We build robot arms for research labs and light assembly, and customers keep asking for a hand that can use ordinary tools and handles.
We need a right-hand, human-like robotic hand with four fingers and a thumb, to fit our present arm.

1. Volume: 1,000 right hands a year. It is a premium product, so function comes before cost.
2. Mass: 540 g, since every gram comes off the arm's payload.
3. Size: no more than 240 mm long with straight fingers, wrist fitting included. The palm is no more than 90 mm wide.
4. Arm fitting: our arm takes a 38 mm round spigot, 17.8 mm long. Four radial M3 screws, evenly spaced, hold it 9.5 mm from its end.
5. Supply: 24 V, up to 75 W in steady work, with an RS485 bus. The arm's plug is a 12 mm round type with an M12 x 1 nut and four contacts of 5 A.
6. Movement: each finger closes on its own, with at least 75 degrees at the knuckle, in 1.2 s unloaded. The thumb swings at least 65 degrees, to face the fingers or clear them.
7. Grip: 10 N at each fingertip and 15 N at the thumb's tip, through the whole travel.
8. Carrying: a 5 kg load by a handle hooked over the four fingers. The thumb moves 1.5 kg sideways at its tip.
9. If the supply is cut, the hand keeps its grip.
10. Knocks: a straight finger survives 8 kg leaning on its tip for a moment. A knock on a finger's back must not load its drive.
11. Service: one finger can be exchanged without removing the thumb or the other fingers.
12. Use is indoors and dry.
13. Making: we have a precision machine shop and an assembly room. Our suppliers cover casting, forging, moulding, rubber, sheet work, printing, sintering, gear cutting, coating and electronics.

**Design reasoning**

**What the loads ask of a finger**

1. **Load cases.** In use, 10 N presses a finger's pad about 28 mm above its middle joint. The handle puts 5 kg x 9.81 / 4 = 12.3 N on each finger. The hard case is 8 kg on a straight finger: 78.5 N, 71 mm above the knuckle, or 5.57 N·m. For the thumb it is 1.5 kg sideways at the tip.

**Eleven joints, six drives**

2. **Couple the end joints.** A motor for each of eleven joints, at 32 g each, would take 352 g of the 540 g. I drive each knuckle, the thumb's swing and the thumb's bend, and couple the five outer joints by links.

3. **Linear servos with self-locking screws.** They hold the grip without power, with no brake. A gearmotor in the knuckle would have to give about 0.8 N·m inside a 15 mm finger, and still need a brake. A tendon on a 9.4 mm arm loses 6 degrees at the knuckle for each millimetre it stretches. The bought servo gives 105 N (150 N at stall) and 13 mm/s, and has its own position and force sensors.

4. **A longer stroke for the fingers.** The pad travels about 115 mm, so 10 N needs 1.15 J. A 10 mm stroke gives 105 N x 10 mm = 1.05 J before friction, which is too little. The 16 mm version is used over 13.9 mm and gives 1.46 J, at 4 g more.

**Curling, and surviving knocks**

5. **The finger linkage.** The rod pushes the rear arm of a drive link, which turns on a pivot behind the knuckle. Its other arm draws the inner segment round through a short bronze pull link. Rod travel over knuckle angle is 13.9 mm / 1.48 rad = 9.4 mm mean arm. Less a fifth for friction and the spring, that leaves 0.79 N·m. A crossed coupling link, 30.6 mm between pivots, bends the outer segment by 93 degrees while the knuckle bends by 85.

6. **Knocks from behind.** The pull link has slots with 1.9 mm of lost motion. The finger can fold by at least 1.9 / 6.8 rad = 16 degrees before it reaches the drive. A compression spring of about 4.5 N takes up the slack and opens the finger.

7. **8 kg on a straight finger.** The coupling link carries 78.5 N x 40 mm / 3.24 mm = 970 N, which adds 3.66 N·m at the knuckle. Two horns on the inner segment take the total of 9.2 N·m on the drive link's hub, about 8 mm from the knuckle: roughly 1.15 kN. The servo sees none of it. The foot of the finger base is bent by 78.5 N x 90.7 mm / 22.9 mm³ = 311 MPa at its screw holes. That is above the yield of 6061-T6, so the base is 7075-T6.

8. **Finger pivots.** Two flanged bronze bushes, 3 mm in the bore and 3.5 mm long, carry each main joint. About 290 N at the knuckle gives 290 / (2 x 3 x 3.5) = 14 MPa. Shoulder rivets clamp only the far cheek, so setting them cannot close the fork.

**A thumb that bends and swings**

9. **Bend.** The servo lies inside the thumb between two stainless side plates and pushes a pin in the thumb tip. Two links tie that pin to the swivel bracket, so 9.4 mm of stroke turns the root by 35 degrees and the end joint by 43. A tension spring takes out the play.

10. **Swing.** A rack drives a 30-tooth, module 0.5 gear: 7.5 mm x 1.31 rad = 9.8 mm for 75 degrees. A crank with that stroke would have an 8.1 mm radius and only 6.4 mm of lever at the ends. Holding 1.5 kg at the full 71 mm reach would then take 163 N, more than the screw holds. The gear needs 140 N.

**Packing the palm and wrist**

11. **Frame.** Fingers stand at 19 mm pitch and servos are 10.8 mm wide, which leaves 8.2 mm between servos. Two 6 mm webs of one 12.5 mm aluminium frame run in those gaps. The swing servo lies across the frame's front face. A tail rail takes the finger servos' thrust, and two dowels pass it to the frame in shear.

12. **Covers.** PC-ABS skins of 1.5 mm close the palm and carry no joint loads. The shoulder screws of the rear covers tighten on metal, so the plastic is held without being squeezed.

13. **Wrist.** An aluminium collar carries the given spigot. An inner ring gives its M3 threads 4 mm of depth and holds the connector.

**Power and leads**

14. **Supply.** Six servos at 1.4 A and 8 V take 67 W, or about 75 W at the inlet with converters at 90%. The round 43 mm board has three 8 V converters, for two servos each. With all six stalled the inlet draws 4.4 A, within the 5 A contacts; the controller eases off above 3.5 A.

15. **Leads.** The finger and swing leads hardly move and are 2.3 mm robot cable. The thumb's lead crosses its swing and root joints, so it is fine-stranded wire in a braid, with 65 mm free between a rubber clamp and a clip. That length is sensitive: too long and it buckles, too short and it pulls taut. It must be tried through the thumb's whole swing and bend before release.

**How the pieces are made**

- Frame, tail rail, finger bases, thumb seat and bracket: milled aluminium. At 1,000 to 4,000 a year, fixtures cost less than dies for these accurate faces.
- Inner segments, 4,000 a year: die-cast A380, hollowed by slides, with fork and pivots machined afterwards.
- Outer segments and thumb tip: moulded PA6-GF30, drafted, with reamed pivots.
- Covers and thumb shells: moulded PC-ABS. Pads: pressed NBR, bonded.
- Flat links and side plates: laser-cut steel, with eyes reamed in a jig.
- Bushes and sleeves: turned phosphor bronze.
- Rack: milled. Gear: hobbed whole, then half its rim is milled away to clear the cover.
- Bought: servos with tail bearings, connector, screws, dowels and roll pins.

**Order of assembly and service**

1. Press the bushes, bond the pads, and build each finger on its base with its servo.
2. Screw the wrist plate and board to the frame.
3. Build the swing unit: rack, gear and shaft in the seat, then its cover and servo.
4. Hang the palm cover over the seat, slide the finished thumb onto the shaft and pin it. Clip its lead.
5. Screw the swing unit and palm cover to the frame, then fit the tail rail.
6. Bring in each finger from behind, plug it in and screw it down. Fit the tail keeper.
7. Fit the rear shell, back cover and wrist collar, then calibrate.

To exchange a finger, take off the two rear covers, the keeper's two screws and the finger's own two, and unplug its lead.

**Check against the brief**

The model that follows has none of the changes asked for here; the misses under 2, 7, 8 and 10 hold up its release.

1. Volume: processes suit 1,000 a year. Cost: not costed.
2. Mass: missed. The estimate is 616 g, of which the servos are 208 g. It leaves out the leads and the board's components, which have still to be weighed. All parts but the servos, 408 g, must together lose 76 g, plus 8 g for the two longer servos under 7 and 8, plus the weight of those leads and components and whatever the larger parts under 7, 8 and 10 add; if they can't, the buyer must be asked to allow more.
3. Size: met, 144 + 31 + 42.8 = 217.8 mm long of 240, and 80.7 mm across the palm of 90.
4. Arm fitting: met, with a spigot 38 mm round and 17.8 mm long, and four M3 threads 90 degrees apart, 9.5 mm from its end.
5. Supply: met at rated thrust only if the converters reach 90%, with no margin; to be tested. Stall peaks go above 75 W, and the controller's 3.5 A is 84 W: for lasting loads it must ease off at 75 / 24 = 3.1 A. Plug and bus: met, by a four-pin, 5 A socket with an M12 x 1 thread and two pins for RS485; the arm's pin order has still to be asked.
6. Movement: met, 85 degrees at the knuckle (75 needed) in 13.9 / 13 = 1.07 s (1.2 s allowed), and 75 degrees of thumb swing (65 needed). The swing uses 9.8 of 10 mm, so its servo must be set carefully. The controller must keep a fully bent thumb off the palm beyond 60 degrees of swing.
7. Grip: missed at the ends of travel. At rated thrust I estimate 10.5 to 11.5 N at a fingertip from 25 to 73 degrees, but 8.7 N at either end. The thumb gives about 12 N wide open and reaches 15 N after 12 degrees, before friction. Both are to be tested. The drive link's 10.1 mm rear arm must be 1.15 times as long, under a higher back cover, and stand 38 instead of 43 degrees off square with the rod when the finger is straight, and the knuckle must stop at 75 degrees. That gives 8.7 N x 1.15 x cos 38° / cos 43° = 10.8 N over 10.1 mm x 1.15 x (sin 38° + sin 40°) = 14.6 mm of rod, or about 1.13 s, if friction and spring take no more than the fifth assumed; a trial finger must show that. The thumb needs the 16 mm servo and levers at least 15 / 12 = 1.25 times as long, plus friction; the room for them has to be worked out.
8. Handle: met by calculation on the inner pads, 12.3 N x 16 mm = 0.20 N·m against about 0.5 at the weakest pose, fully bent, if the four fingers share the load equally. Thumb sideways: missed at full reach. It moves 1.5 kg within 47 mm of its axis and only holds it out to 71 mm. The swing gear needs a pitch radius of 12.5 mm, which moves the load out to 47 mm x 12.5 / 7.5 = 78 mm, a tenth to spare for friction, still to be measured, and for a longer thumb under 7. Stopped at 70 degrees, the swing takes 12.5 mm x 1.22 = 15.3 mm of the 16 mm servo; the thumb's seat and bracket must grow with the gear, and the palm may have to grow wider, to 90 mm at most.
9. Grip without power: met at rated thrust, 105 N against the 150 N that each screw holds. A grip tightened to stall, also 150 N, has no margin: the controller must keep it lower. A bent finger gives way at an estimated 15 to 20 N at its tip.
10. 8 kg on the tip: to be tested. The nylon outer segment isn't shown to bear it even as a blow, and must not carry it as a lasting load: its coupler pin presses it with 970 N / (5.7 mm x 1.98 mm) = 86 MPa. The walls round that pin, and the bending of the pins at both ends of the coupling link, have still to be worked out. The base's two M2 screws see about 1.2 kN each, or 1,200 N / 2.07 mm² = 580 MPa before tightening; they must be ordered in class 12.9, which the model doesn't name yet. Knock from behind: missed beyond the first 16 degrees of fold; a harder knock reaches the drive. A free fold of 75 degrees needs 6.8 mm x 1.31 = 8.9 mm of slot, too much for the short pull link. The play must move to the end of the rod, which only pushes: 14.6 mm of it, in a longer and heavier palm for which the brief leaves 240 - 217.8 = 22 mm, unless the buyer says that 16 degrees will do.
11. Finger exchange: met, as the steps above leave the thumb and the other fingers in place.
12. Indoors and dry: met. Nothing is sealed.
13. Making: met, except that the springs and headed pins need specialist suppliers outside the trades listed; the buyer has yet to be asked whether these may be added.

design.py (build123d, millimetres) builds the pieces and their assembly, and ends with product, the parts list, where each made piece names the folder of its shop programs. Its other words: bodies: what moves as one, the first standing still; joins: how the copies of a body hold; joints: a tree, each at 0 in the pose drawn; flexible: thin and springy; stops: copies that meet at the end of a range; loops: pins that close a linkage; couples: gears, screws, belts and cables; springs: their two ends; order: each copy with the way it comes from, and how far; show: about six seconds of the product at work; stands: false if it is held, hung or bolted down; mounted: what a wall, door or bench holds; part_of: the larger machine; yearly: how many are made in a year; spec: the ratings, loads, sizes and flows of such a product; drives: what moves each axis; tools: tool points with their payload; harnesses: wires and cables with their ends, holds and runs, cut to length. Part 1 of 3:

FILE: design.py
"""Five-finger linkage hand, right: six linear servos move eleven joints."""

import cmath
import math
from bisect import bisect
from functools import cache
from itertools import accumulate

from build123d import *


# The palm faces -x and the thumb side is -y. Pivots of the linkages are written complex(x, z).
DRAFT = 1
CORE_DRAFT = 0.6
CAST_DRAFT, CAST_R = 2, 0.8
SHEET = 1.52
THIN_SHEET = 1.21
CLEAR = {1.6: 1.8, 2: 2.2, 2.2: 2.4, 2.5: 2.7, 3: 3.2}  # free holes for screws
SHOULDER_D, SHOULDER_PLAY = {1.6: 2, 2: 2.8}, 0.2  # the covers' screws tighten on a shoulder, metal on metal, and only hold the plastic
PITCH = {1.6: 0.35, 2: 0.4, 2.5: 0.45, 3: 0.5}
PILOT_D, BOSS_D = 1.75, 4.4  # for 2.2 tapping screws

# Pivots
PIN_D, PIVOT_D = 2, 3  # dowels and the rivets' tails, and the journal of a finger's rivets
PIN_PLAY, CUT_PLAY = 0.03, 0.25  # in a reamed hole, and in a laser-cut slot
PIN_HEAD_D, PIVOT_HEAD_D, PIN_HEAD_H = 3.4, 3.6, 0.9
HEAD_GAP, PIVOT_SINK = 0.1, 0.2  # a shoulder rivet's head stands clear of its countersunk hole, and cannot draw the fork together
EYE_R = 2.2
BUSH_D, BUSH_L, BUSH_FLANGE_D, BUSH_FLANGE_T, BUSH_BED_D, BUSH_SINK = 4, 3.5, 4.8, 0.5, 5, 0.4  # 14 MPa at the knuckle at rated thrust
PRESS = 0.02  # a sleeve's interference; it closes the bore by up to 0.015, and the bore is reamed PIN_PLAY over size
SLEEVE_D, SLEEVE_COLLAR_H, SLEEVE_COLLAR_T = 3, 0.3, 0.8  # a link is pressed on up to the collar
DOWEL_HOLE = 1.98  # grips a 2 mm dowel, ISO 2338 or ISO 8734
ROLL_PIN_D, ROLL_PIN_L = 1.5, 8  # ISO 8752

# Linear servo, about the centre of its tail bearing, the rod along +z, the motor toward -x
SERVO_T, SERVO_W = 10.8, 24.8
SERVO_STROKE, FINGER_STROKE = 10, 16  # the thumb's two servos, and the fingers' four, which are longer by the difference
LONGER = FINGER_STROKE - SERVO_STROKE
SERVO_FOOT, SERVO_HEAD, SERVO_TIP = 7.5, 40.5, 43.5
ROD_D, ROD_L, ROD_THREAD, ROD_THREAD_L = 5, 22, 3, 3
SENSOR_D, STUD_D = 9, 4
LEAD_X, LEAD_Y, LEAD_D = -7.7, 3.7, 2.3
RING_D, RING_W, BALL_D, BALL_W = 12, 3, 8, 5  # spherical plain bearing GE4, ISO 12240-1
RING_SEAT, LEAD_IN = RING_D + PIN_PLAY, 0.3

# Wrist
SPIGOT_D, SPIGOT_L, SPIGOT_BORE, SPIGOT_HOLE_Z, SPIGOT_THREAD_L = 38, 17.8, 35, 9.5, 4
SPIGOT_RIB_BORE, SPIGOT_RIB_H = 25, 4.6  # a ring inside the spigot takes these threads, and carries the socket's floor
COLLAR_D, COLLAR_BORE, COLLAR_LEDGE, COLLAR_ROOM, COLLAR_TOP = 50, 46, 45, 46.6, 38.5
COLLAR_FLOOR = 1.5
COLLAR_SCREW_Z, COLLAR_NOTCH_W, COLLAR_NOTCH_R = 35.8, 4.2, 24
COLLAR_SCREWS, SPIGOT_SCREWS = range(30, 360, 60), range(45, 360, 90)
SOCKET_Z, SOCKET_HOLE = SPIGOT_HOLE_Z + COLLAR_FLOOR / 2, 12.2
SOCKET_D, SOCKET_BORE, SOCKET_NOSE, SOCKET_TAIL, SOCKET_L = 12, 9.6, 9.5, 6.5, 10  # GX12 panel inlet with four pins of 5 A
SOCKET_FLANGE_D, SOCKET_FLANGE_T, SOCKET_NUT_W, SOCKET_NUT_T, SOCKET_PIN_D, SOCKET_PIN_CIRCLE = 15, 2, 14, 2, 1, 5.4
SOCKET_PINS = {pin: cmath.rect(SOCKET_PIN_CIRCLE / 2, math.radians(45 + 90 * pin)) for pin in (1, 2, 3, 4)}
PLATE_T, PLATE_BORE, PLATE_BAR = 5.5, 40, 10
BOARD_D, BOARD_T, BOARD_Z = 43, 1.6, 28.4
BOARD_SCREWS = [(-3.25, -8.5), (-3.25, 8.5)]
BOARD_POST_D, BOARD_THREAD_L, COLLAR_THREAD_L = 5, 4.5, 3.7
SOCKET_ROW_X, SOCKET_ROW = 9, (-10.2, -4.6, 3.8, 10.2)  # the finger servos' sockets, JST PH
THUMB_SOCKETS, WRIST_SOCKET = [(-13.5, -5.7), (-13.5, 5.7)], (-9.4, 2.7)

# Fingers: y and z of the knuckle, and how far it is bent
KNUCKLE_X = -3
FINGERS = {"index": (-28.5, 141, 0), "middle": (-9.5, 144, 16.5), "ring": (9.5, 141.5, 30), "little": (28.5, 137.5, 0)}
FINGER_RANGE = 85
FINGER_W, FORK_W, TONGUE_W, CORE_W, SLOT_W = 15, 11, 10.6, 4.8, 5.4
FORK_LEAD, FORK_BEVEL = 1, 30  # the lead-in at a fork's mouth: depth and angle
PIVOT_L, JOURNAL_L = FINGER_W + HEAD_GAP, (FINGER_W + FORK_W) / 2 + HEAD_GAP
COUPLER_PIN_D, COUPLER_PIN_L, COUPLER_SLEEVE_L = 1.98, 10.6, 4.6  # the fork shuts the pin in; the sleeve keeps the coupling link in the middle
LINK_WAY, ANCHOR_SLEEVE_L = 3.8, 3.7  # the gap in the inner segment's tongue keeps that link's other end there
LINK_SLEEVE_D, LINK_SLEEVE_L = 5, 10.8  # the drive link's hub, bent by 75 MPa at stall
ANCHOR = complex(3.5, 3)
MIDDLE_JOINT = complex(4, 31)
COUPLER_PIN = complex(0.5, 33.5)
DRIVE_PIVOT = complex(7, -4.9)
BASE_PIVOTS = (0j, ANCHOR, DRIVE_PIVOT)
LUG, LUG_DOWEL_L = complex(-6.5, -2), 10  # the pull link's pin in the tongue
PULL_ARM, ROD_ARM, ROD_ELBOW = complex(-6.7, -0.6), complex(7.4, -6.9), complex(4.6, -2.5)  # of the drive link
PULL_L = abs(DRIVE_PIVOT + PULL_ARM - LUG)
OUTER_PIVOTS = [(0j, BUSH_D), (COUPLER_PIN - MIDDLE_JOINT, PIN_D - PIN_PLAY)]
PULL_W, PULL_EYE_R, PULL_WEB, FOLD = 5, 2, 0.5, 1.9  # the pull link: its width and eyes, where its slit ends, and its lost motion
ROD_END_L, ROD_END_TOP, RELIEF_W, CLEVIS_W, CLEVIS_DEPTH = 8, 1.8, 0.8, 1.8, 4.5
CLEVIS_L, NUT_W, NUT_T = 5.5, 5.5, 1.5  # a thin nut, ISO 4035, locks the clevis in the rod
TAIL = complex(15, -70.2)
LINK_W, COUPLER_W, SLEEVE_EYE_R, ANCHOR_EYE_R, DRIVE_EYE_R = 3, 2.6, 2.5, 2.85, 3.6
DRIVE_BLEND_R = 4  # the drive link's arms run into its middle eye without a notch
RETURN_D, RETURN_WIRE, RETURN_COILS, RETURN_FREE = 4.8, 0.5, 17, 27.5  # the finger's spring: 4.5 N when straight, over three times the finger's weight at the knuckle
RETURN_FOOT, RETURN_HEAD = complex(-3.2, 6), complex(-3.2, 24)  # on a floor in the inner segment, and under the coupling link's ear
PRONG_W, PRONG_L, EAR_H = 3.1, 9.5, 2.4
CHEEK_R, CHEEK_BACK_R, CHEEK_CHAMFER = 6.6, 5.8, 0.3
BASE_FLOOR, BASE_SEAT, BASE_FOOT, BASE_BACK = -14.6, -16.7, -22.7, 10
BASE_SCREW_Y, BASE_SCREW_Z = 5, -19.7  # two screws with a dowel between them
INNER_FRONT, INNER_BACK, INNER_TOP, INNER_WALL, INNER_ROOM_W = -9, 7.8, 35.3, 1.9, 8.7
INNER_SIDE = [(-9.5, -10), (-6.9, -10, 1), (-6.9, -4.5, 1.2), (4.5, -2.5, 5), (8.3, -2.5), (8.3, INNER_TOP, 4.3), (2.2, INNER_TOP, 3.3), (-9.5, 20.1)]
INNER_HORNS = [(6.5, 7), (7.7, 7), (8.3, -3.1), (6.5, -3.1)]  # 8 kg on the tip of a straight finger press them by 100 MPa
INNER_CHEEKS = [[(-12, 6.9), (7.1, 6.9, 6.3), (7.1, -13), (-12, -13)], [(3, 2.6), (10, 2.6), (10, -12), (3, -12)]]  # room for the base
INNER_FORK_Z, INNER_FORK_R, INNER_WAIST_Z, INNER_SLOT_Z, INNER_SKIRT_Z, INNER_BACK_Z = 19.5, 2, 8.5, 1.8, 5, 26.5
INNER_FORK_CUTS = [(INNER_FORK_Z, 6.2), (INNER_BACK_Z, INNER_BACK + 0.2)]  # the fork is milled from the front: each floor, and the x that it reaches
INNER_FLOOR_T, INNER_FLOOR_BACK = 1.5, -0.2  # under the spring
PULL_ROOM = [(-12, 3), (-4.9, 3), (-3.2, -1, 1), (6, -5.7), (7, -26), (-13, -26)]  # where the tongue's gap is SLOT_W wide
INNER_PAD = [(-11, 8.5), (-0.8, 8.5, 1.6), (-0.8, 23.1, 2), (-5, 23.1, 2), (-7.6, 18.4, 1), (-11, 18.4)]
PAD_T, RIB_PITCH, GROOVE_W, GROOVE_DEPTH = 1, 1.2, 0.45, 0.25
# z, front, back, half width, fullness
OUTER_ROWS = [(-4, -10.6, 4.2, 7.5, 4.5), (2, -10.3, 4.4, 7.5, 4.5), (10, -9.6, 4.3, 7.5, 4), (17, -9.3, 3.4, 7.3, 3.4), (22, -10.1, 2.2, 7.2, 3),
              (28, -11.1, 0.3, 7, 2.8), (35, -11.4, -2.2, 6.6, 2.6), (39, -10.9, -3.4, 5.7, 2.5), (41.5, -9.8, -4.3, 4, 2.3), (42.8, -7.9, -6, 1.4, 2)]
OUTER_SIDE = [(-11, 0.8), (-9.4, -0.8, 1.5), (-4.2, -0.8, 1), (-2, -3.5, 2.5), (3.5, -3.5, 3.5), (3.5, 3.7), (6, 6), (6, 45), (-14, 45), (-14, 0.8)]
OUTER_STEP = [(-13, -5), (7, -5), (7, 5.7), (0.2, 5.9, 3), (-13, 16.5)]
OUTER_CORE = (-7.4, 1.7, 17.8)  # front, back, top
OUTER_SLOT_Z, OUTER_HEEL_Z = 9.5, 4.5
TIP_PAD = [(-8, 45), (-3.5, 21.3, 3.5), (-13, 17.2), (-15, 45)]
TIP_NAIL, NAIL_DEPTH = [(-5.9, 45), (-2.9, 29.5, 3), (8, 29.5), (8, 45)], 0.3
TIP_KEY = (complex(-5.2, 30.3), 10.75, 14, 6, 2.2)  # the pad's key: place, lean, length, width, depth

# Thumb, about the middle of its swing axis
THUMB_AT, THUMB_LEAN = (-22.5, -19, 75), 15
SWING_RANGE, BEND_RANGE = (0, 75), (-22, 13)
THUMB_ROOT = complex(-32.5, -3.7)
THUMB_JOINT = complex(-45, 45.5)
LINK_FOOT, LINK_HEAD = complex(-21, 3), complex(-57.8, 44.8)
TIP_SCREW = complex(-52.2, 44.3)
SPRING_D, SPRING_WIRE = 2.4, 0.4
THUMB_SPRING_FREE, THUMB_SPRING_TENSION = 21.5, 1.5  # its length with both hooks, and the newtons wound into it
SPRING_FOOT, SPRING_HEAD = complex(-15, -11), complex(-37.8, -8.9)
THUMB_SPRING_L = round(abs(SPRING_HEAD - SPRING_FOOT) + (PIN_D + ROLL_PIN_D) / 2 + SPRING_WIRE, 2)
BRAID_D, CLAMP_BITE, CLAMP_TURN = 2.5, 0.3, -7  # the thumb's lead, how far its clamp squeezes it against the spring's pin, and the slant of the slot
CLAMP_W, CLAMP_T, CLAMP_DEPTH, CLAMP_PLAY = 4, 4.3, 3.3, 0.2
THUMB_DOWEL_L = 18  # the spring's pin slips through both side plates, and the shells shut it in
AXLES, AXLE_D, AXLE_SPIGOT_D, AXLE_SPIGOT_L, AXLE_THREAD_L = (THUMB_ROOT, THUMB_JOINT), 4, 3, 1.3, 5.6  # the side plates are screwed to their shoulders
AXLE_HEAD_D, AXLE_HEAD_H = 4.5, 0.5  # these screws' heads locate the shells
THUMB_SLEEVE_D, THUMB_FLANGE_D, THUMB_BOSS_D = 5, 6, 8.2
SHELL_SCREWS = [complex(-41.9, 39.4), complex(-31.3, 4.4)]
THUMB_TAIL, THUMB_EYE_L = complex(-45.1, -4.9), 2.2
BRACKET_W, BRACKET_H, BRACKET_GAP = 11, 42, 36
BRACKET_SIDE = [(4.5, 21), (-16.7, 21, 10), (-16.7, 5.3, 1.7), (-23.3, 5.3, 2.3), (-23.3, 0.7, 2.3), (-19, 0.7, 1.7), (-19, -4.1, 1.7), (-23.5, -4.1, 4),
                (-30.5, -0.3, 4), (-35.9, -0.3, 3.3), (-35.9, -7.1, 3.3), (-16.7, -7.1, 1.7), (-16.7, -21, 10), (4.5, -21), (4.5, -18),
                (-13.3, -18, 7), (-13.3, 18, 7), (4.5, 18)]
HORN_STEP, HOOK_HOLE = (-27.5, -2.5, 1.5), 3.4  # x, y and radius of the step that lets the servo's lead by
LINK_Y, SIDE_Y = 5.6, 7  # inner faces of the links and of the side plates
THUMB_PIN_L = 2 * (LINK_Y + THIN_SHEET)
SIDE_PLATE = [(-49.5, 48, 3), (-42.5, 50, 3), (-38.5, 38, 6), (-36, 22, 20), (-28.2, 4.5, 3), (-29.6, -6, 2.5), (-38.3, -11.3, 2), (-41, -7.4, 2), (-50, -7.4, 1.2),
              (-51.3, -3, 1.2), (-39, 2, 4), (-42, 22, 20)]
CUP_D, CUP_RIM_D, CUP_RIM_T, CUP_FLOOR, RING_SHOULDER = 13.8, 16.4, 1.5, 0.8, 9.5
SHELL_HALF, SHELL_WALL, HEAD_SINK = 10.1, 1.2, 0.8
SHELL_HEAD_D, SHELL_FLOOR = 2.8, 0.8  # the floor under a shell screw's head is as thick as its shoulder is long
SHELL_SEAT = SIDE_Y + SHEET + SHELL_FLOOR
# corner x, z, radius; and how far the edge that follows is rounded off toward the side face
SHELL_SIDE = [(-64.2, 31.3, 1.8), (-62.6, 12.5, 45), (-53.9, -9.2, 7), (-39.5, -12.4, 7), (-20.3, -3.2, 4), (-21.3, 9.6, 5), (-39.3, 53.3, 6.2), (-50.8, 50.6, 4.3), (-53.2, 36.2, 1.5)]
SHELL_ROUND = [4.5, 4.5, 2.2, 0.5, 2, 3, 0.5, 0.4, 0.4]
GRIP_EDGE, GRIP_WALL = 5, 1.8  # the edge that presses on the work has a thicker wall
SHELL_LEVELS = [(0, 0), (0.4, 0.09), (0.7, 0.33), (0.9, 0.68), (1, 1)]
SHELL_NOTCH = [(-18, -2), (-22.4, 0.5, 1), (-26.2, 6.2, 0.8), (-23.4, 9.8), (-18, 11)]
SHELL_MOUTHS = [[(-62.4, 26), (-45, 35.6), (-35, 36.4), (-30, 43), (-30, 58), (-62.9, 58)], [(-39.9, -15), (-15, -15), (-15, 13), (-30, 8), (-39.9, -6)]]
SHELL_WINDOW, SHELL_WINDOW_W = [(-52.6, -11), (-43.6, -14), (-42.4, -9), (-50.4, -6)], 10  # in the heel, over the tail cup
LINK_RELIEF, LINK_RELIEF_Y = [(-23, 9), (-26.5, 13.5), (-29, 9)], 7.2  # inside the grip wall, for the links of a fully bent thumb
THUMB_GRIP = (17.7, 25, 12, 0.8)  # its middle along GRIP_EDGE, length, width of both halves, thickness
TIP_LEAN = 25
THUMB_ROWS = [(-11, -17.1, 3.6, 8, 4), (-2, -16.5, 3.5, 8, 4), (9, -16, 2.9, 8, 3.6), (19, -15.4, 1.7, 7.9, 3.1), (29, -14, -0.3, 7.5, 2.7),
              (34, -13.1, -2.8, 6.4, 2.5), (36.8, -12, -5.6, 4.3, 2.3), (38, -10.2, -8, 1.5, 2)]
THUMB_SIDE = [(-19, -6), (-15.6, -10.2, 2), (-9, -9.6, 2), (3.2, -2.2, 3), (3.2, 4), (6, 7), (6, 40), (-19, 40)]
THUMB_STEP = [(-20, -13), (8, -13), (8, 7.5), (-7.4, 7.5, 7.4), (-7.4, -1.6, 0.5), (-20, -4.6)]
THUMB_TONGUE_W, THUMB_CORE_W = 10.8, 7.4
THUMB_CORE = (-14, 0.4, 10.5)
THUMB_PAD = [(-8.7, 41), (-8.7, 15.9, 5), (5, 9), (5, 41)]
THUMB_NAIL = [(-10.6, 41), (-11.8, 23.5, 3), (-22, 23.5), (-22, 41)]
THUMB_KEY = (complex(-8.7, 25.5), 180, 14, 7, 3)

# Thumb swing
BLOCK_FRONT, BLOCK_RIM, BLOCK_W, BLOCK_H, BLOCK_R, BLOCK_WALL = -7.5, 6.8, 19.6, 34.6, 4, 1.2
BLOCK_SLOTS, BLOCK_SLOT_L, BLOCK_SLOT_H, BLOCK_SLOT_DEPTH = [(-3.6, -0.7), (3.6, -0.7)], 4.8, 1.2, 0.5
BLOCK_SCREWS = [(-5.2, 6), (5.2, 6)]
SEAT_FACE, SEAT_W, SEAT_H = 7.5, 20, 34
UPRIGHT_W, UPRIGHT_Z, UPRIGHT_X = 11, (11.4, 15.4), -4.6
SEAT_SCREWS = [(-3.5, 13.4), (-2.3, -13.8)]
SEAT_SINK_D, SEAT_SINK = 4.8, 2.6  # the lower screw's head lies sunk under the index finger's lead
SEAT_THREAD_L, SEAT_WELL_D, SEAT_WELL_DEPTH = 5, 4.5, 2
SEAT_DOWEL = (-7, -13.4)
SHAFT_D, SWING_BUSH_D, SWING_FLANGE_D, END_PLAY = 4, 6, 7.5, 0.05
THUMB_SLEEVE_L = 2 * (SIDE_Y - END_PLAY)
MODULE, TEETH, BACKLASH, GEAR_W, HUB_D, HUB_L = 0.5, 30, 0.04, 5, 8, 4.8
GEAR_PIN_Z, ARM_PINS = (GEAR_W + HUB_L) / 2, [s * 1j * (BRACKET_H + BRACKET_GAP) / 4 for s in (1, -1)]
SECTOR_TURN = -36
RACK_W, RACK_BACK, RACK_ENDS, RACK_LEG, RACK_GAPS = 6, 10.5, (-12, 20), 2, range(-7, 6)
RACK_FLANGE_W, RACK_FLANGE_T, T_SLOT_W, T_SLOT_H = 8.4, 1.5, 9.5, 1.6
HOOD_W, HOOD_R = 9, 3  # a tongue of the seat cover shuts the rack's guide, and keeps the leads out of it
SWING_SERVO_X, SWING_TAIL_Y = 18.45, 43.4
RACK_Z, GUIDE_END, GUIDE_W = -4, 30, 13  # the guide holds 30 mm of the rack in every pose, and keeps the servo in its bed

# Frame and tail rail
FRAME_FRONT, FRAME_BACK = -9.5, 3
SEAT_BACK, GUIDE_FLOOR = FRAME_FRONT - THUMB_AT[0], RACK_BACK + END_PLAY
FRAME_EDGE = [(19, COLLAR_TOP), (24.5, 47, 10), (32, 62, 10)]
WEBS, WEB_W = (-19, 0, 19), 6
WINDOW_FOOT = -66
FRAME_WINDOWS = [[(-16, 78.3, 2), (-3, 74.8, 2), (-3, 81.5), (3, 81.5), (3, 73.2, 2), (16, 69.7, 2), (16, 118.8, 2), (2, 118.8, 2), (-2, 121.3, 2), (-16, 121.3, 2)],
                 [(-17.5, 55, 3), (6.5, 48.5, 3), (10.5, 63.5, 3), (-13.5, 70, 3)]]
FOOT_X, FOOT_SCREWS, FOOT_DOWEL, FOOT_WELL_D, FOOT_SCREW_SINK = (FRAME_FRONT + FRAME_BACK) / 2, (-15.5, 15.5), -4, 6, 3
RAIL_FOOT, RAIL_HALF, RAIL_CORNER_R, RAIL_EAR_T, RAIL_SCREW_Z, RAIL_TOP = 64.5, 35.5, 6.5, 3, 78.4, 84.4
RAIL_SEATS = [(KNUCKLE_X + TAIL.real, y, z + TAIL.imag + RING_W / 2) for y, z, _ in FINGERS.values()]  # the middle of each tail bearing's upper face
RAIL_BACK = RAIL_SEATS[0][0] + RING_D / 2 + END_PLAY
KEEL_FOOT, KEEL_SPAN = 61.5, (16, 34)  # the rail is deeper under the little finger
SEAT_FLARE, BALL_WAY_W, BALL_WAY_DEPTH, BALL_WAY_TOP = 0.7, 8, 1.3, 67.5
KEEPER_SCREWS, KEEPER_THREAD_L, KEEPER_EYE_R = [(WEBS[0], 69.5), (WEBS[-1], 66.3)], 4.5, 2.8
RAIL_DOWELS = [(WEBS[0], 82), (WEBS[-1], 82)]  # they take the four servos' thrust in shear
CLIP_AT, CLIP_REACH, CLIP_W, CLIP_T = (-20, -4, 44.3), 6.2, 4.5, 0.6  # on a boss of the palm cover
PLUG_WAY_W, PLUG_WAY_DEPTH = 11.4, 5.8  # before each seat: it passes a JST PH plug

# Covers: z, half width, palm depth, swell of the thumb's ball, fullness on the thumb side and the far side, back depth, its fullness
PALM_ROWS = [(38.6, 25.4, 25.4, 0, 2, 2, 25.6, 2), (41, 27.6, 27.4, 0, 2.1, 2.1, 27.8, 2.1), (44, 30, 28.7, 0.3, 2.4, 2.2, 28.6, 2.2), (50, 33.4, 29.4, 1.4, 3.3, 2.6, 28.5, 2.5),
             (58, 36.8, 28.5, 3, 4.3, 3.2, 27.6, 3), (68, 39.4, 27, 4.6, 4.5, 3.9, 26.8, 3.6), (78, 40.35, 25.8, 5.9, 4.5, 4.3, 26.2, 3.8),
             (90, 40.2, 24.2, 7.4, 4.5, 4.4, 25.8, 3.9), (98, 40, 22, 8.2, 4.5, 4.4, 25.6, 4), (106, 39.8, 19.7, 4.6, 4.3, 4.4, 25.3, 4.1),
             (114, 39.6, 18.4, 1.6, 4.3, 4.4, 24.7, 4.2), (124, 39.3, 17.8, 0.3, 4.5, 4.5, 23.3, 4.6), (131, 39.1, 17.3, 0, 4.5, 4.5, 21, 5.1), (143, 38.7, 17, 0, 4.5, 4.5, 15.6, 6)]
COVER_WALL, LIP_GAP, LIP_T, LIP_W, SEAM_GAP = 1.5, 0.15, 1.1, 2, 0.1
DECK_R, DECK_Y, DECK_Z, DECK_EDGE, DECK_FALL = 110, -4, 140.5, 1.4, {-1: 24, 1: 2}
BACK_SEAM = [(13, 21), (15, 39), (20.5, 46, 12), (20, 64, 40), (17, 78, 40), (17.2, 108, 120), (13.2, 135), (10.5, 160)]
THUMB_OPENING = [(-40, 49), (-29, 51, 3), (-17.5, 56.5, 8), (-7.4, 66, 3), (-7.4, 78.4, 3), (-24.3, 88.3, 12), (-28.1, 98.6, 1.5), (-40, 100)]
RIM_W, RIM_DROP = 1.6, 0.6  # the skin rolls off into the thumb's opening
LIP_WINDOW = [(28.5, 57, 3), (34, 72, 20), (33.4, 150)]
LIP_SPANS = [(52, 62.5), (73.5, 124)]  # the tail rail lies between them
LAP_SPAN, LAP_DEPTH = (42, 126), 1.2  # the rear shell's tongue bottoms in a rebate of the palm cover
BRIDGE_Z, BRIDGE_W = 94.8, 7  # an arch across the rear shell, with two bosses down to the frame
BRIDGE_SCREWS = [(WEBS[0], BRIDGE_Z), (WEBS[-1], BRIDGE_Z)]
PALM_SCREWS = [(-19, 110), (19, 110), (-10.5, 45)]
BACK_SCREWS = [(-19, 102), (19, 102), (0, 43.5)]
WELL_D, WELL_FLOOR = 4.2, 1.5
GRIP_WAVE = [(-42, -2), (-36, -0.8), (-28, 1), (-18, 1.8), (-6, 1.2), (8, -0.8), (24, -3), (42, -4.5)]
GRIP_ROWS, HEEL_ROWS = [55.5 + 2 * k for k in range(36)], [43.5, 46, 48.5]
GRIP_W, GRIP_DEPTH, GRIP_END, HEEL_END = 0.9, 0.45, -13.8, -14.5
BALL_OF_THUMB = [(-44, 51), (-44, 92.5), (-36.4, 93.7), (-33, 100, 6), (-24, 105, 6), (-5, 103.6, 8), (4, 90, 10), (-7, 52)]  # left smooth


def xz(p):
    return p.real, p.imag


def turned(p, degrees):
    return p * cmath.rect(1, math.radians(degrees))


def heading(p):
    return math.degrees(cmath.phase(p))


def slope(degrees):
    return math.tan(math.radians(degrees))


def spot(p, degrees=0, y=0):
    """The place of a link whose origin is at p, turned from +x toward +z."""
    return Pos(p.real, y, p.imag) * Rot(0, -degrees, 0)


def across(p, y=0):
    """The place of a pin through p, its z toward -y."""
    return Pos(p.real, y, p.imag) * Rot(90, 0, 0)


def outline(corners, inset=0):
    """A closed wire through corners (u, v) or (u, v, radius), moved inward by inset (one number, or one for each edge)."""
    count = len(corners)
    points = [complex(*c[:2]) for c in corners]
    insets = inset if isinstance(inset, list) else [inset] * count
    ways = [(b - a) / abs(b - a) for a, b in zip(points, points[1:] + points[:1])]
    hand = math.copysign(1, sum((a.conjugate() * b).imag for a, b in zip(points, points[1:] + points[:1])))
    bends = []
    for k, corner in enumerate(corners):
        before, after = ways[k - 1], ways[k]
        angle = cmath.phase(after / before)
        point = points[k] + hand * (insets[k - 1] * after - insets[k] * before) / math.sin(angle)
        radius = max(corner[2] - hand * math.copysign(1, angle) * min(insets[k - 1], insets[k]), 0.2) if corner[2:] else 0
        leg = radius * abs(math.tan(angle / 2))
        crown = point + (after - before) / abs(after - before) * radius * (1 / math.cos(angle / 2) - 1)
        bends.append((point - before * leg, crown, point + after * leg))
    edges = []
    for (start, crown, end), following in zip(bends, bends[1:] + bends[:1]):
        if abs(end - start) > 1e-6:
            edges.append(Edge.make_three_point_arc(xz(start), xz(crown), xz(end)))
        if abs(following[0] - end) > 1e-6:
            edges.append(Edge.make_line(xz(end), xz(following[0])))
    return Wire(edges)


def oblong(u0, u1, v0, v1, *radius):
    return [(u0, v0, *radius), (u1, v0, *radius), (u1, v1, *radius), (u0, v1, *radius)]


def symmetric(corners):
    return [*corners, *((-u, *rest) for u, *rest in corners[::-1])]


def prism(corners, plane, start, end, draft=0, inset=0):
    """The outline drawn out along the plane's normal; it narrows from start to end by the draft."""
    narrow = inset + abs(end - start) * slope(draft)
    if not draft:
        return Solid.extrude(plane.offset(start) * Face(outline(corners, inset)), plane.z_dir * (end - start))
    return Solid.make_loft([plane.offset(start) * outline(corners, inset), plane.offset(end) * outline(corners, narrow)], ruled=True)


def sided(corners, half, draft=DRAFT):
    """A side view drawn out both ways from y = 0, with draft each way."""
    return Solid.make_loft([Plane.XZ.offset(y) * outline(corners, abs(y) * slope(draft)) for y in (-half, 0, half)], ruled=True)


def post(diameter, plane, length, draft=DRAFT):
    """A boss or core pin that widens along the plane's normal."""
    return Solid.make_cone(diameter / 2, diameter / 2 + length * slope(draft), length, plane)


def evenly(rows, count):
    """Rows at even steps, on curves that pass through the given ones and never overshoot them."""
    steps = [math.hypot(b[0] - a[0], max(abs(v - u) for u, v in zip(a[1:4], b[1:4]))) for a, b in zip(rows, rows[1:])]
    rates = [[(v - u) / h for u, v in zip(a, b)] for a, b, h in zip(rows, rows[1:], steps)]
    slopes = [rates[0], *([2 * p * q / (p + q) if p * q > 0 else 0 for p, q in zip(a, b)] for a, b in zip(rates, rates[1:])), rates[-1]]
    run, out = [0, *accumulate(steps)], []
    for i in range(count):
        s = i * run[-1] / (count - 1)
        k = min(bisect(run, s), len(steps)) - 1
        t, h = (s - run[k]) / steps[k], steps[k]
        out.append([(1 + 2 * t) * (1 - t) ** 2 * a + t * (1 - t) ** 2 * h * p + t * t * (3 - 2 * t) * b + t * t * (t - 1) * h * q
                    for a, b, p, q in zip(rows[k], rows[k + 1], slopes[k], slopes[k + 1])])
    return out


def arch(half, high, fullness, count, swell=0):
    """Points at even steps on half a superellipse from -half to half, leaning in for draft; swell raises the first side."""
    fine = []
    for k in range(401):
        t, power = k * math.pi / 400, 2 / fullness[k > 200]
        side, rise = -math.copysign(abs(math.cos(t)) ** power, math.cos(t)), math.sin(t) ** power if 0 < k < 400 else 0
        share = min(max((0.35 - side) / 0.9, 0), 1)
        fine.append(complex((half - slope(1.5 * DRAFT) * high * rise) * side, (high + swell * share * share * (3 - 2 * share)) * rise))
    run = [0, *accumulate(abs(b - a) for a, b in zip(fine, fine[1:]))]
    marks = [(bisect(run, s := run[-1] * k / count) - 1, s) for k in range(1, count)]
    return [fine[0], *(fine[i] + (fine[i + 1] - fine[i]) * (s - run[i]) / (run[i + 1] - run[i]) for i, s in marks), fine[-1]]


def arch_edge(points, to_space):
    step, lean = abs(points[1] - points[0]), slope(2 * DRAFT)
    ways = [to_space(step * way) - to_space(0j) for way in (complex(lean, 1), complex(lean, -1))]
    return Edge.make_spline([to_space(p) for p in points], ways, parameters=list(range(len(points))), scale=False)


def digit(rows, inset=0):
    """The skin of a fingertip, along z."""
    sections = []
    for z, front, back, half, fullness in evenly(rows, 24):
        points = arch((back - front) / 2 - inset, half - inset, (fullness, fullness), 12)
        sections.append(Wire([arch_edge(points, lambda p: Vector((front + back) / 2 + p.real, side * p.imag, z)) for side in (1, -1)]))
    return Solid.make_loft(sections)


@cache
def palm(side, inset=0):
    """The skin of the palm (side -1) or of the hand's back (1), under its arched deck. With an inset it is the room inside, open at the seam and the wrist."""
    rows = evenly(PALM_ROWS, 30)
    arches = [arch(r[1], r[2], r[4:6], 20, r[3]) if side < 0 else arch(r[1], r[6], (r[7], r[7]), 20) for r in rows]
    sections = []
    for k, (row, points) in enumerate(zip(rows, arches)):
        low, high = max(k - 1, 0), min(k + 1, len(rows) - 1)
        outward = [-1, *(1j * (b - a) / abs(b - a) for a, b in zip(points, points[2:])), 1]
        flare = [((b - a) / out).real / (rows[high][0] - rows[low][0]) for a, b, out in zip(arches[low], arches[high], outward)]
        drop = 0.2 * inset * (k == 0)
        points = [p - out * (inset * math.hypot(1, f) + drop * f) for p, out, f in zip(points, outward, flare)]
        to_space = lambda p: Vector(side * p.imag, p.real, row[0] - drop)
        rim = [points[-1], points[-1] - (1 + inset) * 1j, points[0] - (1 + inset) * 1j, points[0]]
        sections.append(Wire([arch_edge(points, to_space), *(Edge.make_line(to_space(a), to_space(b)) for a, b in zip(rim, rim[1:]))]))
    fall = math.radians(DECK_FALL[side])
    crown = Plane.YZ.offset(-10 * side) * Pos(DECK_Y, DECK_Z - DECK_R + 10 * math.tan(fall)) * Face(Wire.make_circle(DECK_R - inset / math.cos(fall)))
    skin = (Solid.make_loft(sections) & Solid.extrude(crown, Vector(50 * side, 0, -50 * math.tan(fall)))).solid()
    if inset:
        return skin
    skin = (skin & beside_seam(side)).solid()
    brow = max((edge for edge in skin.edges() if min(edge.start_point().Z, edge.end_point().Z) > PALM_ROWS[-3][0]), key=lambda edge: edge.length)
    return skin.fillet(DECK_EDGE, [brow])


def grooves(place, count):
    """The gaps between a pad's ribs, from place on along its z."""
    return [place * Pos(-25, -25, k * RIB_PITCH) * Solid.make_box(50, 50, GROOVE_W) for k in range(count)]


def crossing(a, reach_a, b, reach_b, near):
    """Where two links from a and b meet; of the two places, the one next to near."""
    gap = abs(b - a)
    along = (reach_a**2 - reach_b**2 + gap**2) / (2 * gap)
    aside = math.sqrt(reach_a**2 - along**2)
    return min((a + (b - a) / gap * complex(along, s * aside) for s in (1, -1)), key=lambda p: abs(p - near))


def finger_pose(bend):
    """For a knuckle bent so far: the middle joint, and the angles of the coupling link, the outer segment and the drive link."""
    joint, arm = turned(MIDDLE_JOINT, bend), COUPLER_PIN - MIDDLE_JOINT
    pin = crossing(joint, abs(arm), ANCHOR, abs(COUPLER_PIN - ANCHOR), joint + turned(arm, 2 * bend))
    pull = crossing(DRIVE_PIVOT, abs(PULL_ARM), turned(LUG, bend), PULL_L, DRIVE_PIVOT + turned(PULL_ARM, bend))
    return joint, heading((pin - ANCHOR) / (COUPLER_PIN - ANCHOR)), bend + heading((pin - joint) / turned(arm, bend)), heading((pull - DRIVE_PIVOT) / PULL_ARM)


def thumb_pose(bend):
    """For a thumb bent so far: the end joint's angle, and the length from the servo's tail to its pin."""
    foot = THUMB_ROOT + turned(LINK_FOOT - THUMB_ROOT, bend)
    pin = crossing(THUMB_JOINT, abs(LINK_HEAD - THUMB_JOINT), foot, abs(LINK_HEAD - LINK_FOOT), LINK_HEAD)
    return heading((LINK_HEAD - THUMB_JOINT) / (pin - THUMB_JOINT)), abs(pin - THUMB_TAIL)


def on_frame(y, z):
    """A place beside the swing axis, as y and z of the hand."""
    return xz(complex(*THUMB_AT[1:]) + turned(complex(y, z), -THUMB_LEAN))


def in_tip(p):
    return turned(p - THUMB_JOINT, TIP_LEAN)


def spring_span(bend):
    """From the foot of a finger's spring to its head."""
    return ANCHOR + turned(RETURN_HEAD - ANCHOR, finger_pose(bend)[1]) - turned(RETURN_FOOT, bend)


def spring_length(finger):
    return round(abs(spring_span(FINGERS[finger][2])), 2)


# Covers


def finger_windows(side):
    """The gaps in a deck for the finger bases, and behind them for the rod ends."""
    half, reach = (FINGER_W / 2 + 0.7, 20) if side < 0 else (FINGER_W / 2 + PIN_HEAD_H + 0.25, KNUCKLE_X + BASE_BACK + 0.5)
    windows = [prism(oblong(y - half, y + half, z - 12, z + 12, 1.2), Plane.YZ, -side, side * reach, DRAFT) for y, z, _ in FINGERS.values()]
    if side > 0:
        half = NUT_W / 2 + 0.9
        windows += [prism(oblong(y - half, y + half, z - 8, z + 11), Plane.YZ, 0, 16.8, DRAFT) for y, z, _ in FINGERS.values()]
    return windows


@cache
def thumb_opening():
    reach = [(*on_frame(y, z), 6) for y, z in ((-45, -30), (BLOCK_W / 2 + 1, -24), (BLOCK_W / 2 + 1, 22.5), (-45, 24))]
    with BuildPart() as opening:
        add(prism(THUMB_OPENING, Plane.XZ, -10, 50))
        add(prism(reach, Plane.YZ, -41, 0, DRAFT), mode=Mode.INTERSECT)
    return opening.part


def rim_blend(count=40):
    """What is taken off the skin round the thumb's opening; it runs out at both ends, beside the bracket."""
    skin = (palm(-1) - thumb_opening()).faces().sort_by(SortBy.AREA)[-1]
    rim = Wire([edge for edge in skin.inner_wires()[0].edges() if edge.center().Y < THUMB_AT[1]])
    hand = math.copysign(1, (rim @ 0).Z - (rim @ 1).Z)
    sections = []
    for k in range(count + 1):
        at, along = rim @ (k / count), hand * (rim % (k / count))
        out = skin.normal_at(at)
        lift = 3 * RIM_DROP * (2 * k / count - 1) ** 6
        roll = Edge.make_three_point_arc((-2 * RIM_DROP, RIM_W / 2), (-RIM_DROP, 0), (RIM_DROP / 4, -1.4 * RIM_W))
        sections.append(Plane(at + out * lift, out, along) * Wire([roll, *Wire.make_polygon([roll @ 1, (RIM_DROP, RIM_W / 2), roll @ 0], close=False).edges()]))
    return Solid.make_loft(sections)


def grip_groove(z, wave, end):
    sections = []
    for x in (end, -36):
        half = GRIP_W / 2 + (end - x) * slope(CORE_DRAFT)
        low, high = ([Vector(x, y, z + wave * rise + s * half) for y, rise in GRIP_WAVE] for s in (-1, 1))
        sections.append(Wire([Edge.make_spline(low), Edge.make_line(low[-1], high[-1]), Edge.make_spline(high[::-1]), Edge.make_line(high[0], low[0])]))
    return Solid.make_loft(sections, ruled=True)


def beside_seam(side):
    return prism(oblong(-60, 60, 20, 160), Plane.YZ, side * SEAM_GAP, side * 50)


def lap(side, inset, play=0):
    """What lies inside a cover's skin along the seam."""
    return palm(side, inset) & prism(oblong(-50, 50, *LAP_SPAN), Plane.YZ, 2 * SEAM_GAP, -LAP_DEPTH, DRAFT, -play)


def make_palm_cover():
    seats = [Plane(place, z_dir=(-1, 0, 0)) for place in (*((FRAME_FRONT, y, z) for y, z in PALM_SCREWS), CLIP_AT)]
    with BuildPart() as grip:
        add([grip_groove(z, 1, GRIP_END) for z in GRIP_ROWS] + [grip_groove(z, 0.3, HEEL_END) for z in HEEL_ROWS])
        add(prism(BALL_OF_THUMB, Plane.YZ, -10, -40, DRAFT), mode=Mode.SUBTRACT)
        add(palm(-1, GRIP_DEPTH), mode=Mode.SUBTRACT)
    with BuildPart() as room:
        add(palm(-1, COVER_WALL))
        add([post(BOSS_D, seat, 25, CORE_DRAFT) for seat in seats], mode=Mode.SUBTRACT)
    with BuildPart() as cover:
        add(palm(-1))
        add(room.part, mode=Mode.SUBTRACT)
        add([post(PILOT_D, seat, 7, -CORE_DRAFT) for seat in seats], mode=Mode.SUBTRACT)
        add(thumb_opening(), mode=Mode.SUBTRACT)
        add(rim_blend(), mode=Mode.SUBTRACT)
        add(lap(-1, (COVER_WALL - LIP_GAP) / 2, 2 * LIP_GAP), mode=Mode.SUBTRACT)
        add(finger_windows(-1), mode=Mode.SUBTRACT)
        add(grip.part, mode=Mode.SUBTRACT)
    return cover.part


@cache
def behind_seam(shift, deck=True):
    """All that lies behind the seam of the back cover, which takes in the deck between the outer fingers."""
    edge = [(x + shift, *rest) for x, *rest in BACK_SEAM]
    half = FINGERS["little"][0] + FINGER_W / 2 - 0.6 - shift
    with BuildPart() as zone:
        add(prism([*edge, (50, edge[-1][1]), (50, edge[0][1])], Plane.XZ, -60, 60))
        if deck:
            add(prism(oblong(-half, half, 128, 155), Plane.YZ, 20, -5, DRAFT))
    return zone.part


def lip_windows():
    with BuildPart() as windows:
        add(prism(symmetric(LIP_WINDOW), Plane.YZ, 35, 0, -DRAFT))
        add(prism(oblong(-50, 50, BRIDGE_Z - BRIDGE_W / 2, BRIDGE_Z + BRIDGE_W / 2), Plane.YZ, 26, 0, DRAFT), mode=Mode.SUBTRACT)
    return windows.part


def screw_wells(places):
    return [post(WELL_D, Plane((FRAME_BACK + WELL_FLOOR, y, z), z_dir=(1, 0, 0)), 30, CORE_DRAFT) for y, z in places]


def back_bosses(diameter, places):
    return [post(diameter, Plane((FRAME_BACK, y, z), z_dir=(1, 0, 0)), 30, CORE_DRAFT) for y, z in places]


def make_rear_shell():
    with BuildPart() as rebate:
        add(behind_seam(0))
        for span in LIP_SPANS:
            with BuildPart(mode=Mode.SUBTRACT):
                add(palm(1, COVER_WALL + LIP_GAP))
                add(prism(oblong(-50, 50, *span), Plane.YZ, 0, 40, DRAFT, -0.6), mode=Mode.INTERSECT)
    with BuildPart() as room:
        add(palm(1, COVER_WALL))
        for span in LIP_SPANS:
            with BuildPart(mode=Mode.SUBTRACT):  # the lip under the back cover
                add(behind_seam(-LIP_W, False))
                add(prism(oblong(-50, 50, *span), Plane.YZ, 0, 40, DRAFT), mode=Mode.INTERSECT)
                add(palm(1, COVER_WALL + LIP_GAP + LIP_T), mode=Mode.SUBTRACT)
                add(lip_windows(), mode=Mode.SUBTRACT)
        add(back_bosses(WELL_D + 2 * LIP_T, BRIDGE_SCREWS), mode=Mode.SUBTRACT)
    with BuildPart() as shell:
        add(palm(1))
        add(lap(1, (COVER_WALL + LIP_GAP) / 2))
        add(rebate.part, mode=Mode.SUBTRACT)
        add(room.part, mode=Mode.SUBTRACT)
        add(finger_windows(1), mode=Mode.SUBTRACT)
        add(screw_wells(BRIDGE_SCREWS), mode=Mode.SUBTRACT)
        add(back_bosses(SHOULDER_D[2] + SHOULDER_PLAY, BRIDGE_SCREWS), mode=Mode.SUBTRACT)
    return shell.part


def make_back_cover():
    with BuildPart() as room:
        add(palm(1, COVER_WALL))
        add(back_bosses(WELL_D + 2 * LIP_T, BACK_SCREWS), mode=Mode.SUBTRACT)
    with BuildPart() as cover:
        add(palm(1))
        with BuildPart(mode=Mode.INTERSECT):
            add(behind_seam(0))
            add(back_bosses(WELL_D + 3 * LIP_T, BACK_SCREWS))
        add(room.part, mode=Mode.SUBTRACT)
        add(finger_windows(1), mode=Mode.SUBTRACT)
        add(screw_wells(BACK_SCREWS), mode=Mode.SUBTRACT)
        with BuildSketch(Plane.YZ), Locations(*BACK_SCREWS):
            Circle((SHOULDER_D[2] + SHOULDER_PLAY) / 2)
        extrude(amount=FRAME_BACK + 2 * WELL_FLOOR, mode=Mode.SUBTRACT)
    return cover.part


# Fingers


def inner_skin(inset=0):
    lean, half = FINGER_W / 2 * slope(CAST_DRAFT), FINGER_W / 2
    side = [(INNER_FRONT + lean, half, 3.5), (INNER_BACK - lean, half, 1.5)]
    section = [(INNER_FRONT, 0), *side, (INNER_BACK, 0), *((x, -y, r) for x, y, r in side[::-1])]
    return prism(section, Plane.XY, -12, 37, inset=inset)


def cheek_rooms(corners, width, draft=DRAFT):
    """What is cut from both sides of a segment to leave its tongue."""
    return [prism(corners, Plane.XZ, s * width / 2, s * FINGER_W, -draft) for s in (1, -1)]


def flange_beds(draft=DRAFT):
    """The recesses in a tongue for its bushes' flanges, which the fork then shuts in."""
    floors = [Plane((0, s * (TONGUE_W / 2 - BUSH_SINK), 0), z_dir=(0, s, 0)) for s in (1, -1)]
    return [post(BUSH_BED_D, floor, 1, draft) if draft else Solid.make_cylinder(BUSH_BED_D / 2, 1, floor) for floor in floors]


def core(front, back, width, start, end, *radius, draft=CORE_DRAFT):
    """A slide's steel, from its tip at start out along z."""
    return prism(oblong(front, back, -width / 2, width / 2, *radius), Plane.XY, start, end, -draft)


def fork_gap(floor, radius, mouth):
    """The gap between two milled cheeks, as y and z, with the lead-in at its mouth."""
    half = FORK_W / 2
    return symmetric([(half, floor, radius), (half, mouth - FORK_LEAD), (half + 3 * FORK_LEAD * slope(FORK_BEVEL), mouth + 2 * FORK_LEAD)])


def rivet_holes(*places):
    """Through a fork: the near cheek takes a rivet's journal, the far one its tail."""
    r, half = PIVOT_D / 2, FINGER_W / 2
    section = [(0, half + PIVOT_SINK), (r + 2 * PIVOT_SINK, half + PIVOT_SINK), (r, half - PIVOT_SINK), (r, 0), (PIN_D / 2, 0), (PIN_D / 2, -FINGER_W), (0, -FINGER_W)]
    return [across(place) * Solid.revolve(Plane.XZ * Face(outline(section)), 360, Axis.Z) for place in places]


@cache
def inner_cores():
    back, (spring_x, floor) = INNER_BACK - INNER_WALL, xz(RETURN_FOOT)
    grown = lambda width, run: width + 2 * run * slope(CAST_DRAFT)
    with BuildPart() as upper:
        add(core(INNER_FRONT + PAD_T + INNER_WALL, back, INNER_ROOM_W, INNER_WAIST_Z, 50, CAST_R, draft=CAST_DRAFT))
        for front, rear, foot in ((INNER_FRONT - 3, 0, INNER_FORK_Z + 0.7), (0, INNER_BACK + 3, INNER_BACK_Z + 0.9)):
            add(core(front, rear, grown(INNER_ROOM_W, foot - INNER_WAIST_Z), foot, 50, draft=CAST_DRAFT))
        add(post(RETURN_D + 0.3, Plane(spot(RETURN_FOOT)), INNER_WAIST_Z, CAST_DRAFT))
        add(core(spring_x, back - (INNER_WAIST_Z - floor) * slope(CAST_DRAFT), LINK_WAY, floor, INNER_WAIST_Z, CAST_R, draft=CAST_DRAFT))
    with BuildPart() as lower:
        add(core(INNER_FRONT - 3, back, SLOT_W - 0.2, INNER_SLOT_Z, -25, draft=CAST_DRAFT))
        add(prism(PULL_ROOM, Plane.XZ, -FINGER_W, FINGER_W), mode=Mode.INTERSECT)
        for front, rear, top in ((INNER_FLOOR_BACK, back, floor), (INNER_FRONT + INNER_WALL, 2, floor - INNER_FLOOR_T), (1, INNER_BACK + 3, INNER_SKIRT_Z)):
            add(core(front, rear, grown(LINK_WAY, floor - top), top, -25, CAST_R, draft=CAST_DRAFT))
    return upper.part, lower.part


def inner_casting():
    with BuildPart() as segment:
        add(inner_skin())
        add(sided(INNER_SIDE, FINGER_W, CAST_DRAFT), mode=Mode.INTERSECT)
        add(sided(INNER_HORNS, TONGUE_W / 2, CAST_DRAFT))
        add([room for corners in INNER_CHEEKS for room in cheek_rooms(corners, TONGUE_W, CAST_DRAFT)], mode=Mode.SUBTRACT)
        with BuildPart(mode=Mode.SUBTRACT):  # the pad's bed
            add(sided(INNER_PAD, FINGER_W, -CAST_DRAFT))
            add(inner_skin(PAD_T), mode=Mode.SUBTRACT)
        add(inner_cores(), mode=Mode.SUBTRACT)
    return segment.part


def anchor_way():
    """The middle of the slot in the tongue, which passes the anchor pin without touching it."""
    return Edge.make_three_point_arc(*(xz(turned(ANCHOR, -angle)) for angle in (-3, FINGER_RANGE / 2, FINGER_RANGE + 20)))


def reamed(moulding, pivots):
    with BuildPart() as segment:
        add(moulding)
        for place, diameter in pivots:
            with Locations(across(place, -FINGER_W)):
                Hole(diameter / 2)
    return segment.part

def make_inner_segment():
    with BuildPart() as segment:
        add(inner_casting())
        for floor, reach in INNER_FORK_CUTS:
            add(prism(fork_gap(floor, INNER_FORK_R, INNER_TOP), Plane.YZ, INNER_FRONT - 1, reach), mode=Mode.SUBTRACT)
        with BuildSketch(Plane.XZ):
            Circle(BUSH_D / 2)
            SlotArc(anchor_way(), PIVOT_D + CUT_PLAY)
            with Locations(xz(LUG)):
                Circle(DOWEL_HOLE / 2)
            with Locations(xz(DRIVE_PIVOT)):  # a straight finger stands on the drive link's hub with the two horns behind the slot
                Circle((LINK_SLEEVE_D + PRESS) / 2)
        extrude(amount=FINGER_W, both=True, mode=Mode.SUBTRACT)
        add([*flange_beds(0), *rivet_holes(MIDDLE_JOINT)], mode=Mode.SUBTRACT)
    return segment.part


def make_inner_pad():
    with BuildPart() as pad:
        add(inner_skin(-GROOVE_DEPTH / 2))
        add(sided(INNER_PAD, FINGER_W, -CAST_DRAFT), mode=Mode.INTERSECT)
        add(inner_skin(PAD_T), mode=Mode.SUBTRACT)
        with BuildPart(mode=Mode.SUBTRACT):
            add(grooves(Pos(0, 0, INNER_WAIST_Z + 1), 11))
            add(inner_skin(GROOVE_DEPTH / 2), mode=Mode.SUBTRACT)
    return pad.part


def pad_key(key, out=0.5):
    """The tongue on a tip pad's back, and its pocket."""
    place, lean, length, width, depth = key
    inward, corners = math.copysign(1, math.cos(math.radians(lean))), oblong(-width / 2, width / 2, -length / 2, length / 2, 2.5)
    return Solid.make_loft([spot(place + inward * x, lean) * (Plane.YZ * outline(corners, (x - depth) * slope(3 * DRAFT))) for x in (depth, -out)], ruled=True)


def nail(rows, corners):
    """The shallow step on the back of a fingertip."""
    with BuildPart() as step:
        add(sided(corners, FINGER_W, -DRAFT))
        add(digit(rows, NAIL_DEPTH), mode=Mode.SUBTRACT)
    return step.part


@cache
def outer_core():
    front, back, top = OUTER_CORE
    with BuildPart() as steel:
        add(core(front, back, CORE_W - 0.2, top, -20, 0.8))
        add(core(back - 4.6, back - 0.9, CORE_W - 0.4, top + 3.4, top - 1, 0.8))
        add(core(front - 6, front + 2, CORE_W - 0.2 + 2 * (top - OUTER_SLOT_Z) * slope(CORE_DRAFT), OUTER_SLOT_Z, -20))
        add(core(front - 6, back + 6, CORE_W - 0.2 + 2 * (top - OUTER_HEEL_Z) * slope(CORE_DRAFT), OUTER_HEEL_Z, -20))
    return steel.part


def outer_moulding():
    with BuildPart() as segment:
        add(digit(OUTER_ROWS))
        add(sided(OUTER_SIDE, FINGER_W), mode=Mode.INTERSECT)
        add(cheek_rooms(OUTER_STEP, TONGUE_W), mode=Mode.SUBTRACT)
        add(sided(TIP_PAD, FINGER_W, -DRAFT), mode=Mode.SUBTRACT)
        add(nail(OUTER_ROWS, TIP_NAIL), mode=Mode.SUBTRACT)
        add([outer_core(), pad_key(TIP_KEY), *flange_beds()], mode=Mode.SUBTRACT)
    return segment.part


def make_outer_segment():
    return reamed(outer_moulding(), OUTER_PIVOTS)


def tip_pad(rows, bed, key, first_rib, ribs):
    with BuildPart() as pad:
        add(digit(rows))
        add(sided(bed, FINGER_W, -DRAFT), mode=Mode.INTERSECT)
        with BuildPart(mode=Mode.SUBTRACT):
            add(grooves(first_rib, ribs))
            add(prism(bed, Plane.XZ, -FINGER_W, FINGER_W, inset=0.6), mode=Mode.INTERSECT)
            add(digit(rows, GROOVE_DEPTH), mode=Mode.SUBTRACT)
        add(pad_key(key))
    return pad.part


def make_tip_pad():
    return tip_pad(OUTER_ROWS, TIP_PAD, TIP_KEY, Pos(0, 0, 20.6), 17)


# Thumb


@cache
def thumb_core():
    back, front, top = THUMB_CORE
    with BuildPart() as steel:
        add(core(back, front, THUMB_CORE_W, top, -25, 0.8))
        add(core(back + 0.6, back + 4.6, THUMB_CORE_W - 0.4, top + 5, top - 1, 0.8))
    return steel.part


def thumb_tip_moulding():
    with BuildPart() as tip:
        add(digit(THUMB_ROWS))
        add(sided(THUMB_SIDE, FINGER_W), mode=Mode.INTERSECT)
        add(cheek_rooms(THUMB_STEP, THUMB_TONGUE_W), mode=Mode.SUBTRACT)
        add(sided(THUMB_PAD, FINGER_W, -DRAFT), mode=Mode.SUBTRACT)
        add([post(THUMB_BOSS_D, Plane((0, 0, 0), z_dir=(0, s, 0)), BRACKET_W / 2, -DRAFT) for s in (1, -1)])
        add(nail(THUMB_ROWS, THUMB_NAIL), mode=Mode.SUBTRACT)
        add([thumb_core(), pad_key(THUMB_KEY)], mode=Mode.SUBTRACT)
        with BuildSketch(Plane.XZ), Locations(xz(in_tip(TIP_SCREW))):
            Circle(CLEAR[1.6] / 2)
        extrude(amount=FINGER_W, both=True, mode=Mode.SUBTRACT)
        for side in (1, -1):
            with BuildSketch(Plane.XZ.offset(side * (THUMB_TONGUE_W / 2 - HEAD_SINK))), Locations(xz(in_tip(TIP_SCREW))):
                Circle(1.5)
            extrude(amount=side, mode=Mode.SUBTRACT)
    return tip.part


def thumb_tip_pivots():
    return [(0j, THUMB_SLEEVE_D), (in_tip(LINK_HEAD), PIN_D)]


def make_thumb_tip():
    return reamed(thumb_tip_moulding(), thumb_tip_pivots())


def make_thumb_tip_pad():
    return tip_pad(THUMB_ROWS, THUMB_PAD, THUMB_KEY, Pos(0, 0, 13), 19)


@cache
def thumb_skin(inset=0, half=SHELL_HALF, roundness=1, under_grip=0):
    """The near half of the thumb's first segment, or of the room in it."""
    sections = []
    for level, share in SHELL_LEVELS:
        insets = [inset + roundness * share * r + level * half * slope(DRAFT) for r in SHELL_ROUND]
        insets[GRIP_EDGE] += under_grip
        sections.append(Plane.XZ.offset(level * half) * outline(SHELL_SIDE, insets))
    return Solid.make_loft(sections)


def thumb_room():
    return thumb_skin(SHELL_WALL, SIDE_Y + SHEET, 0.62, GRIP_WALL - SHELL_WALL)


def shell_mouths():
    upper, lower = SHELL_MOUTHS
    narrowed = Plane.XZ.offset(SIDE_Y + SHEET) * outline(upper, [0.2] * (len(upper) - 1) + [3.5])
    return [Solid.make_loft([Plane.XZ.offset(-1) * outline(upper), narrowed], ruled=True), prism(lower, Plane.XZ, -1, SIDE_Y + SHEET, DRAFT),
            prism(SHELL_WINDOW, Plane.XZ, -1, SHELL_WINDOW_W / 2, DRAFT)]


@cache
def make_thumb_shell_near():
    with BuildPart() as shell:
        add(thumb_skin())
        add(thumb_room(), mode=Mode.SUBTRACT)
        add(shell_mouths(), mode=Mode.SUBTRACT)
        add(prism(LINK_RELIEF, Plane.XZ, 0, LINK_RELIEF_Y, DRAFT), mode=Mode.SUBTRACT)
        add(prism(SHELL_NOTCH, Plane.XZ, 0, SHELL_HALF + 1, -DRAFT), mode=Mode.SUBTRACT)
        ends = [(SPRING_HEAD, PIN_D), *((p, AXLE_HEAD_D) for p in AXLES)]
        add([post(d + 0.3, Plane((p.real, -THUMB_DOWEL_L / 2 - 0.15, p.imag), z_dir=(0, 1, 0)), 2) for p, d in ends], mode=Mode.SUBTRACT)
        with Locations(*(across(p, -SHELL_HALF) for p in SHELL_SCREWS)):
            CounterBoreHole((SHOULDER_D[1.6] + SHOULDER_PLAY) / 2, (SHELL_HEAD_D + SHOULDER_PLAY) / 2, SHELL_HALF - SHELL_SEAT, 3)
    return shell.part


def make_thumb_shell_far():
    with BuildPart() as shell:
        add(make_thumb_shell_near())
        mirror(about=Plane.XZ, mode=Mode.REPLACE)
    return shell.part


def grip_place():
    start, end = (complex(*corner[:2]) for corner in SHELL_SIDE[GRIP_EDGE:GRIP_EDGE + 2])
    lean = heading(end - start)
    return spot(start + turned(THUMB_GRIP[0], lean), lean - 90)


def make_thumb_grip():  # one half on each shell, so that the thumb can be opened
    _, length, width, thick = THUMB_GRIP
    with BuildPart() as pad:
        add(thumb_skin(-thick))
        add(grip_place() * prism(oblong(-width / 2, width / 2, -length / 2, length / 2, 2), Plane.YZ, -4, 4), mode=Mode.INTERSECT)
        add(thumb_skin(), mode=Mode.SUBTRACT)
        with BuildPart(mode=Mode.SUBTRACT):
            ribs = int(length / RIB_PITCH) - 1
            add(grooves(grip_place() * Pos(0, 0, -((ribs - 1) * RIB_PITCH + GROOVE_W) / 2), ribs))
            add(thumb_skin(GROOVE_DEPTH - thick), mode=Mode.SUBTRACT)
    return pad.part


def block_skin(inset=0):
    with BuildPart() as skin:
        add(prism(oblong(-BLOCK_W / 2, BLOCK_W / 2, -BLOCK_H / 2, BLOCK_H / 2, BLOCK_R), Plane.YZ, BLOCK_RIM, BLOCK_FRONT + inset, DRAFT, inset))
        fillet(skin.faces().sort_by(Axis.X)[0].edges(), 1.6 - inset)
    return skin.part


def bush_slots():
    half = SWING_FLANGE_D / 2 + 0.2
    slot = [(-half, -half, half - 0.1), (SEAT_FACE, -half - 0.2), (SEAT_FACE, half + 0.2), (-half, half, half - 0.1)]
    return [prism(slot, Plane.XY, s * UPRIGHT_Z[1], s * BRACKET_H / 2) for s in (1, -1)]
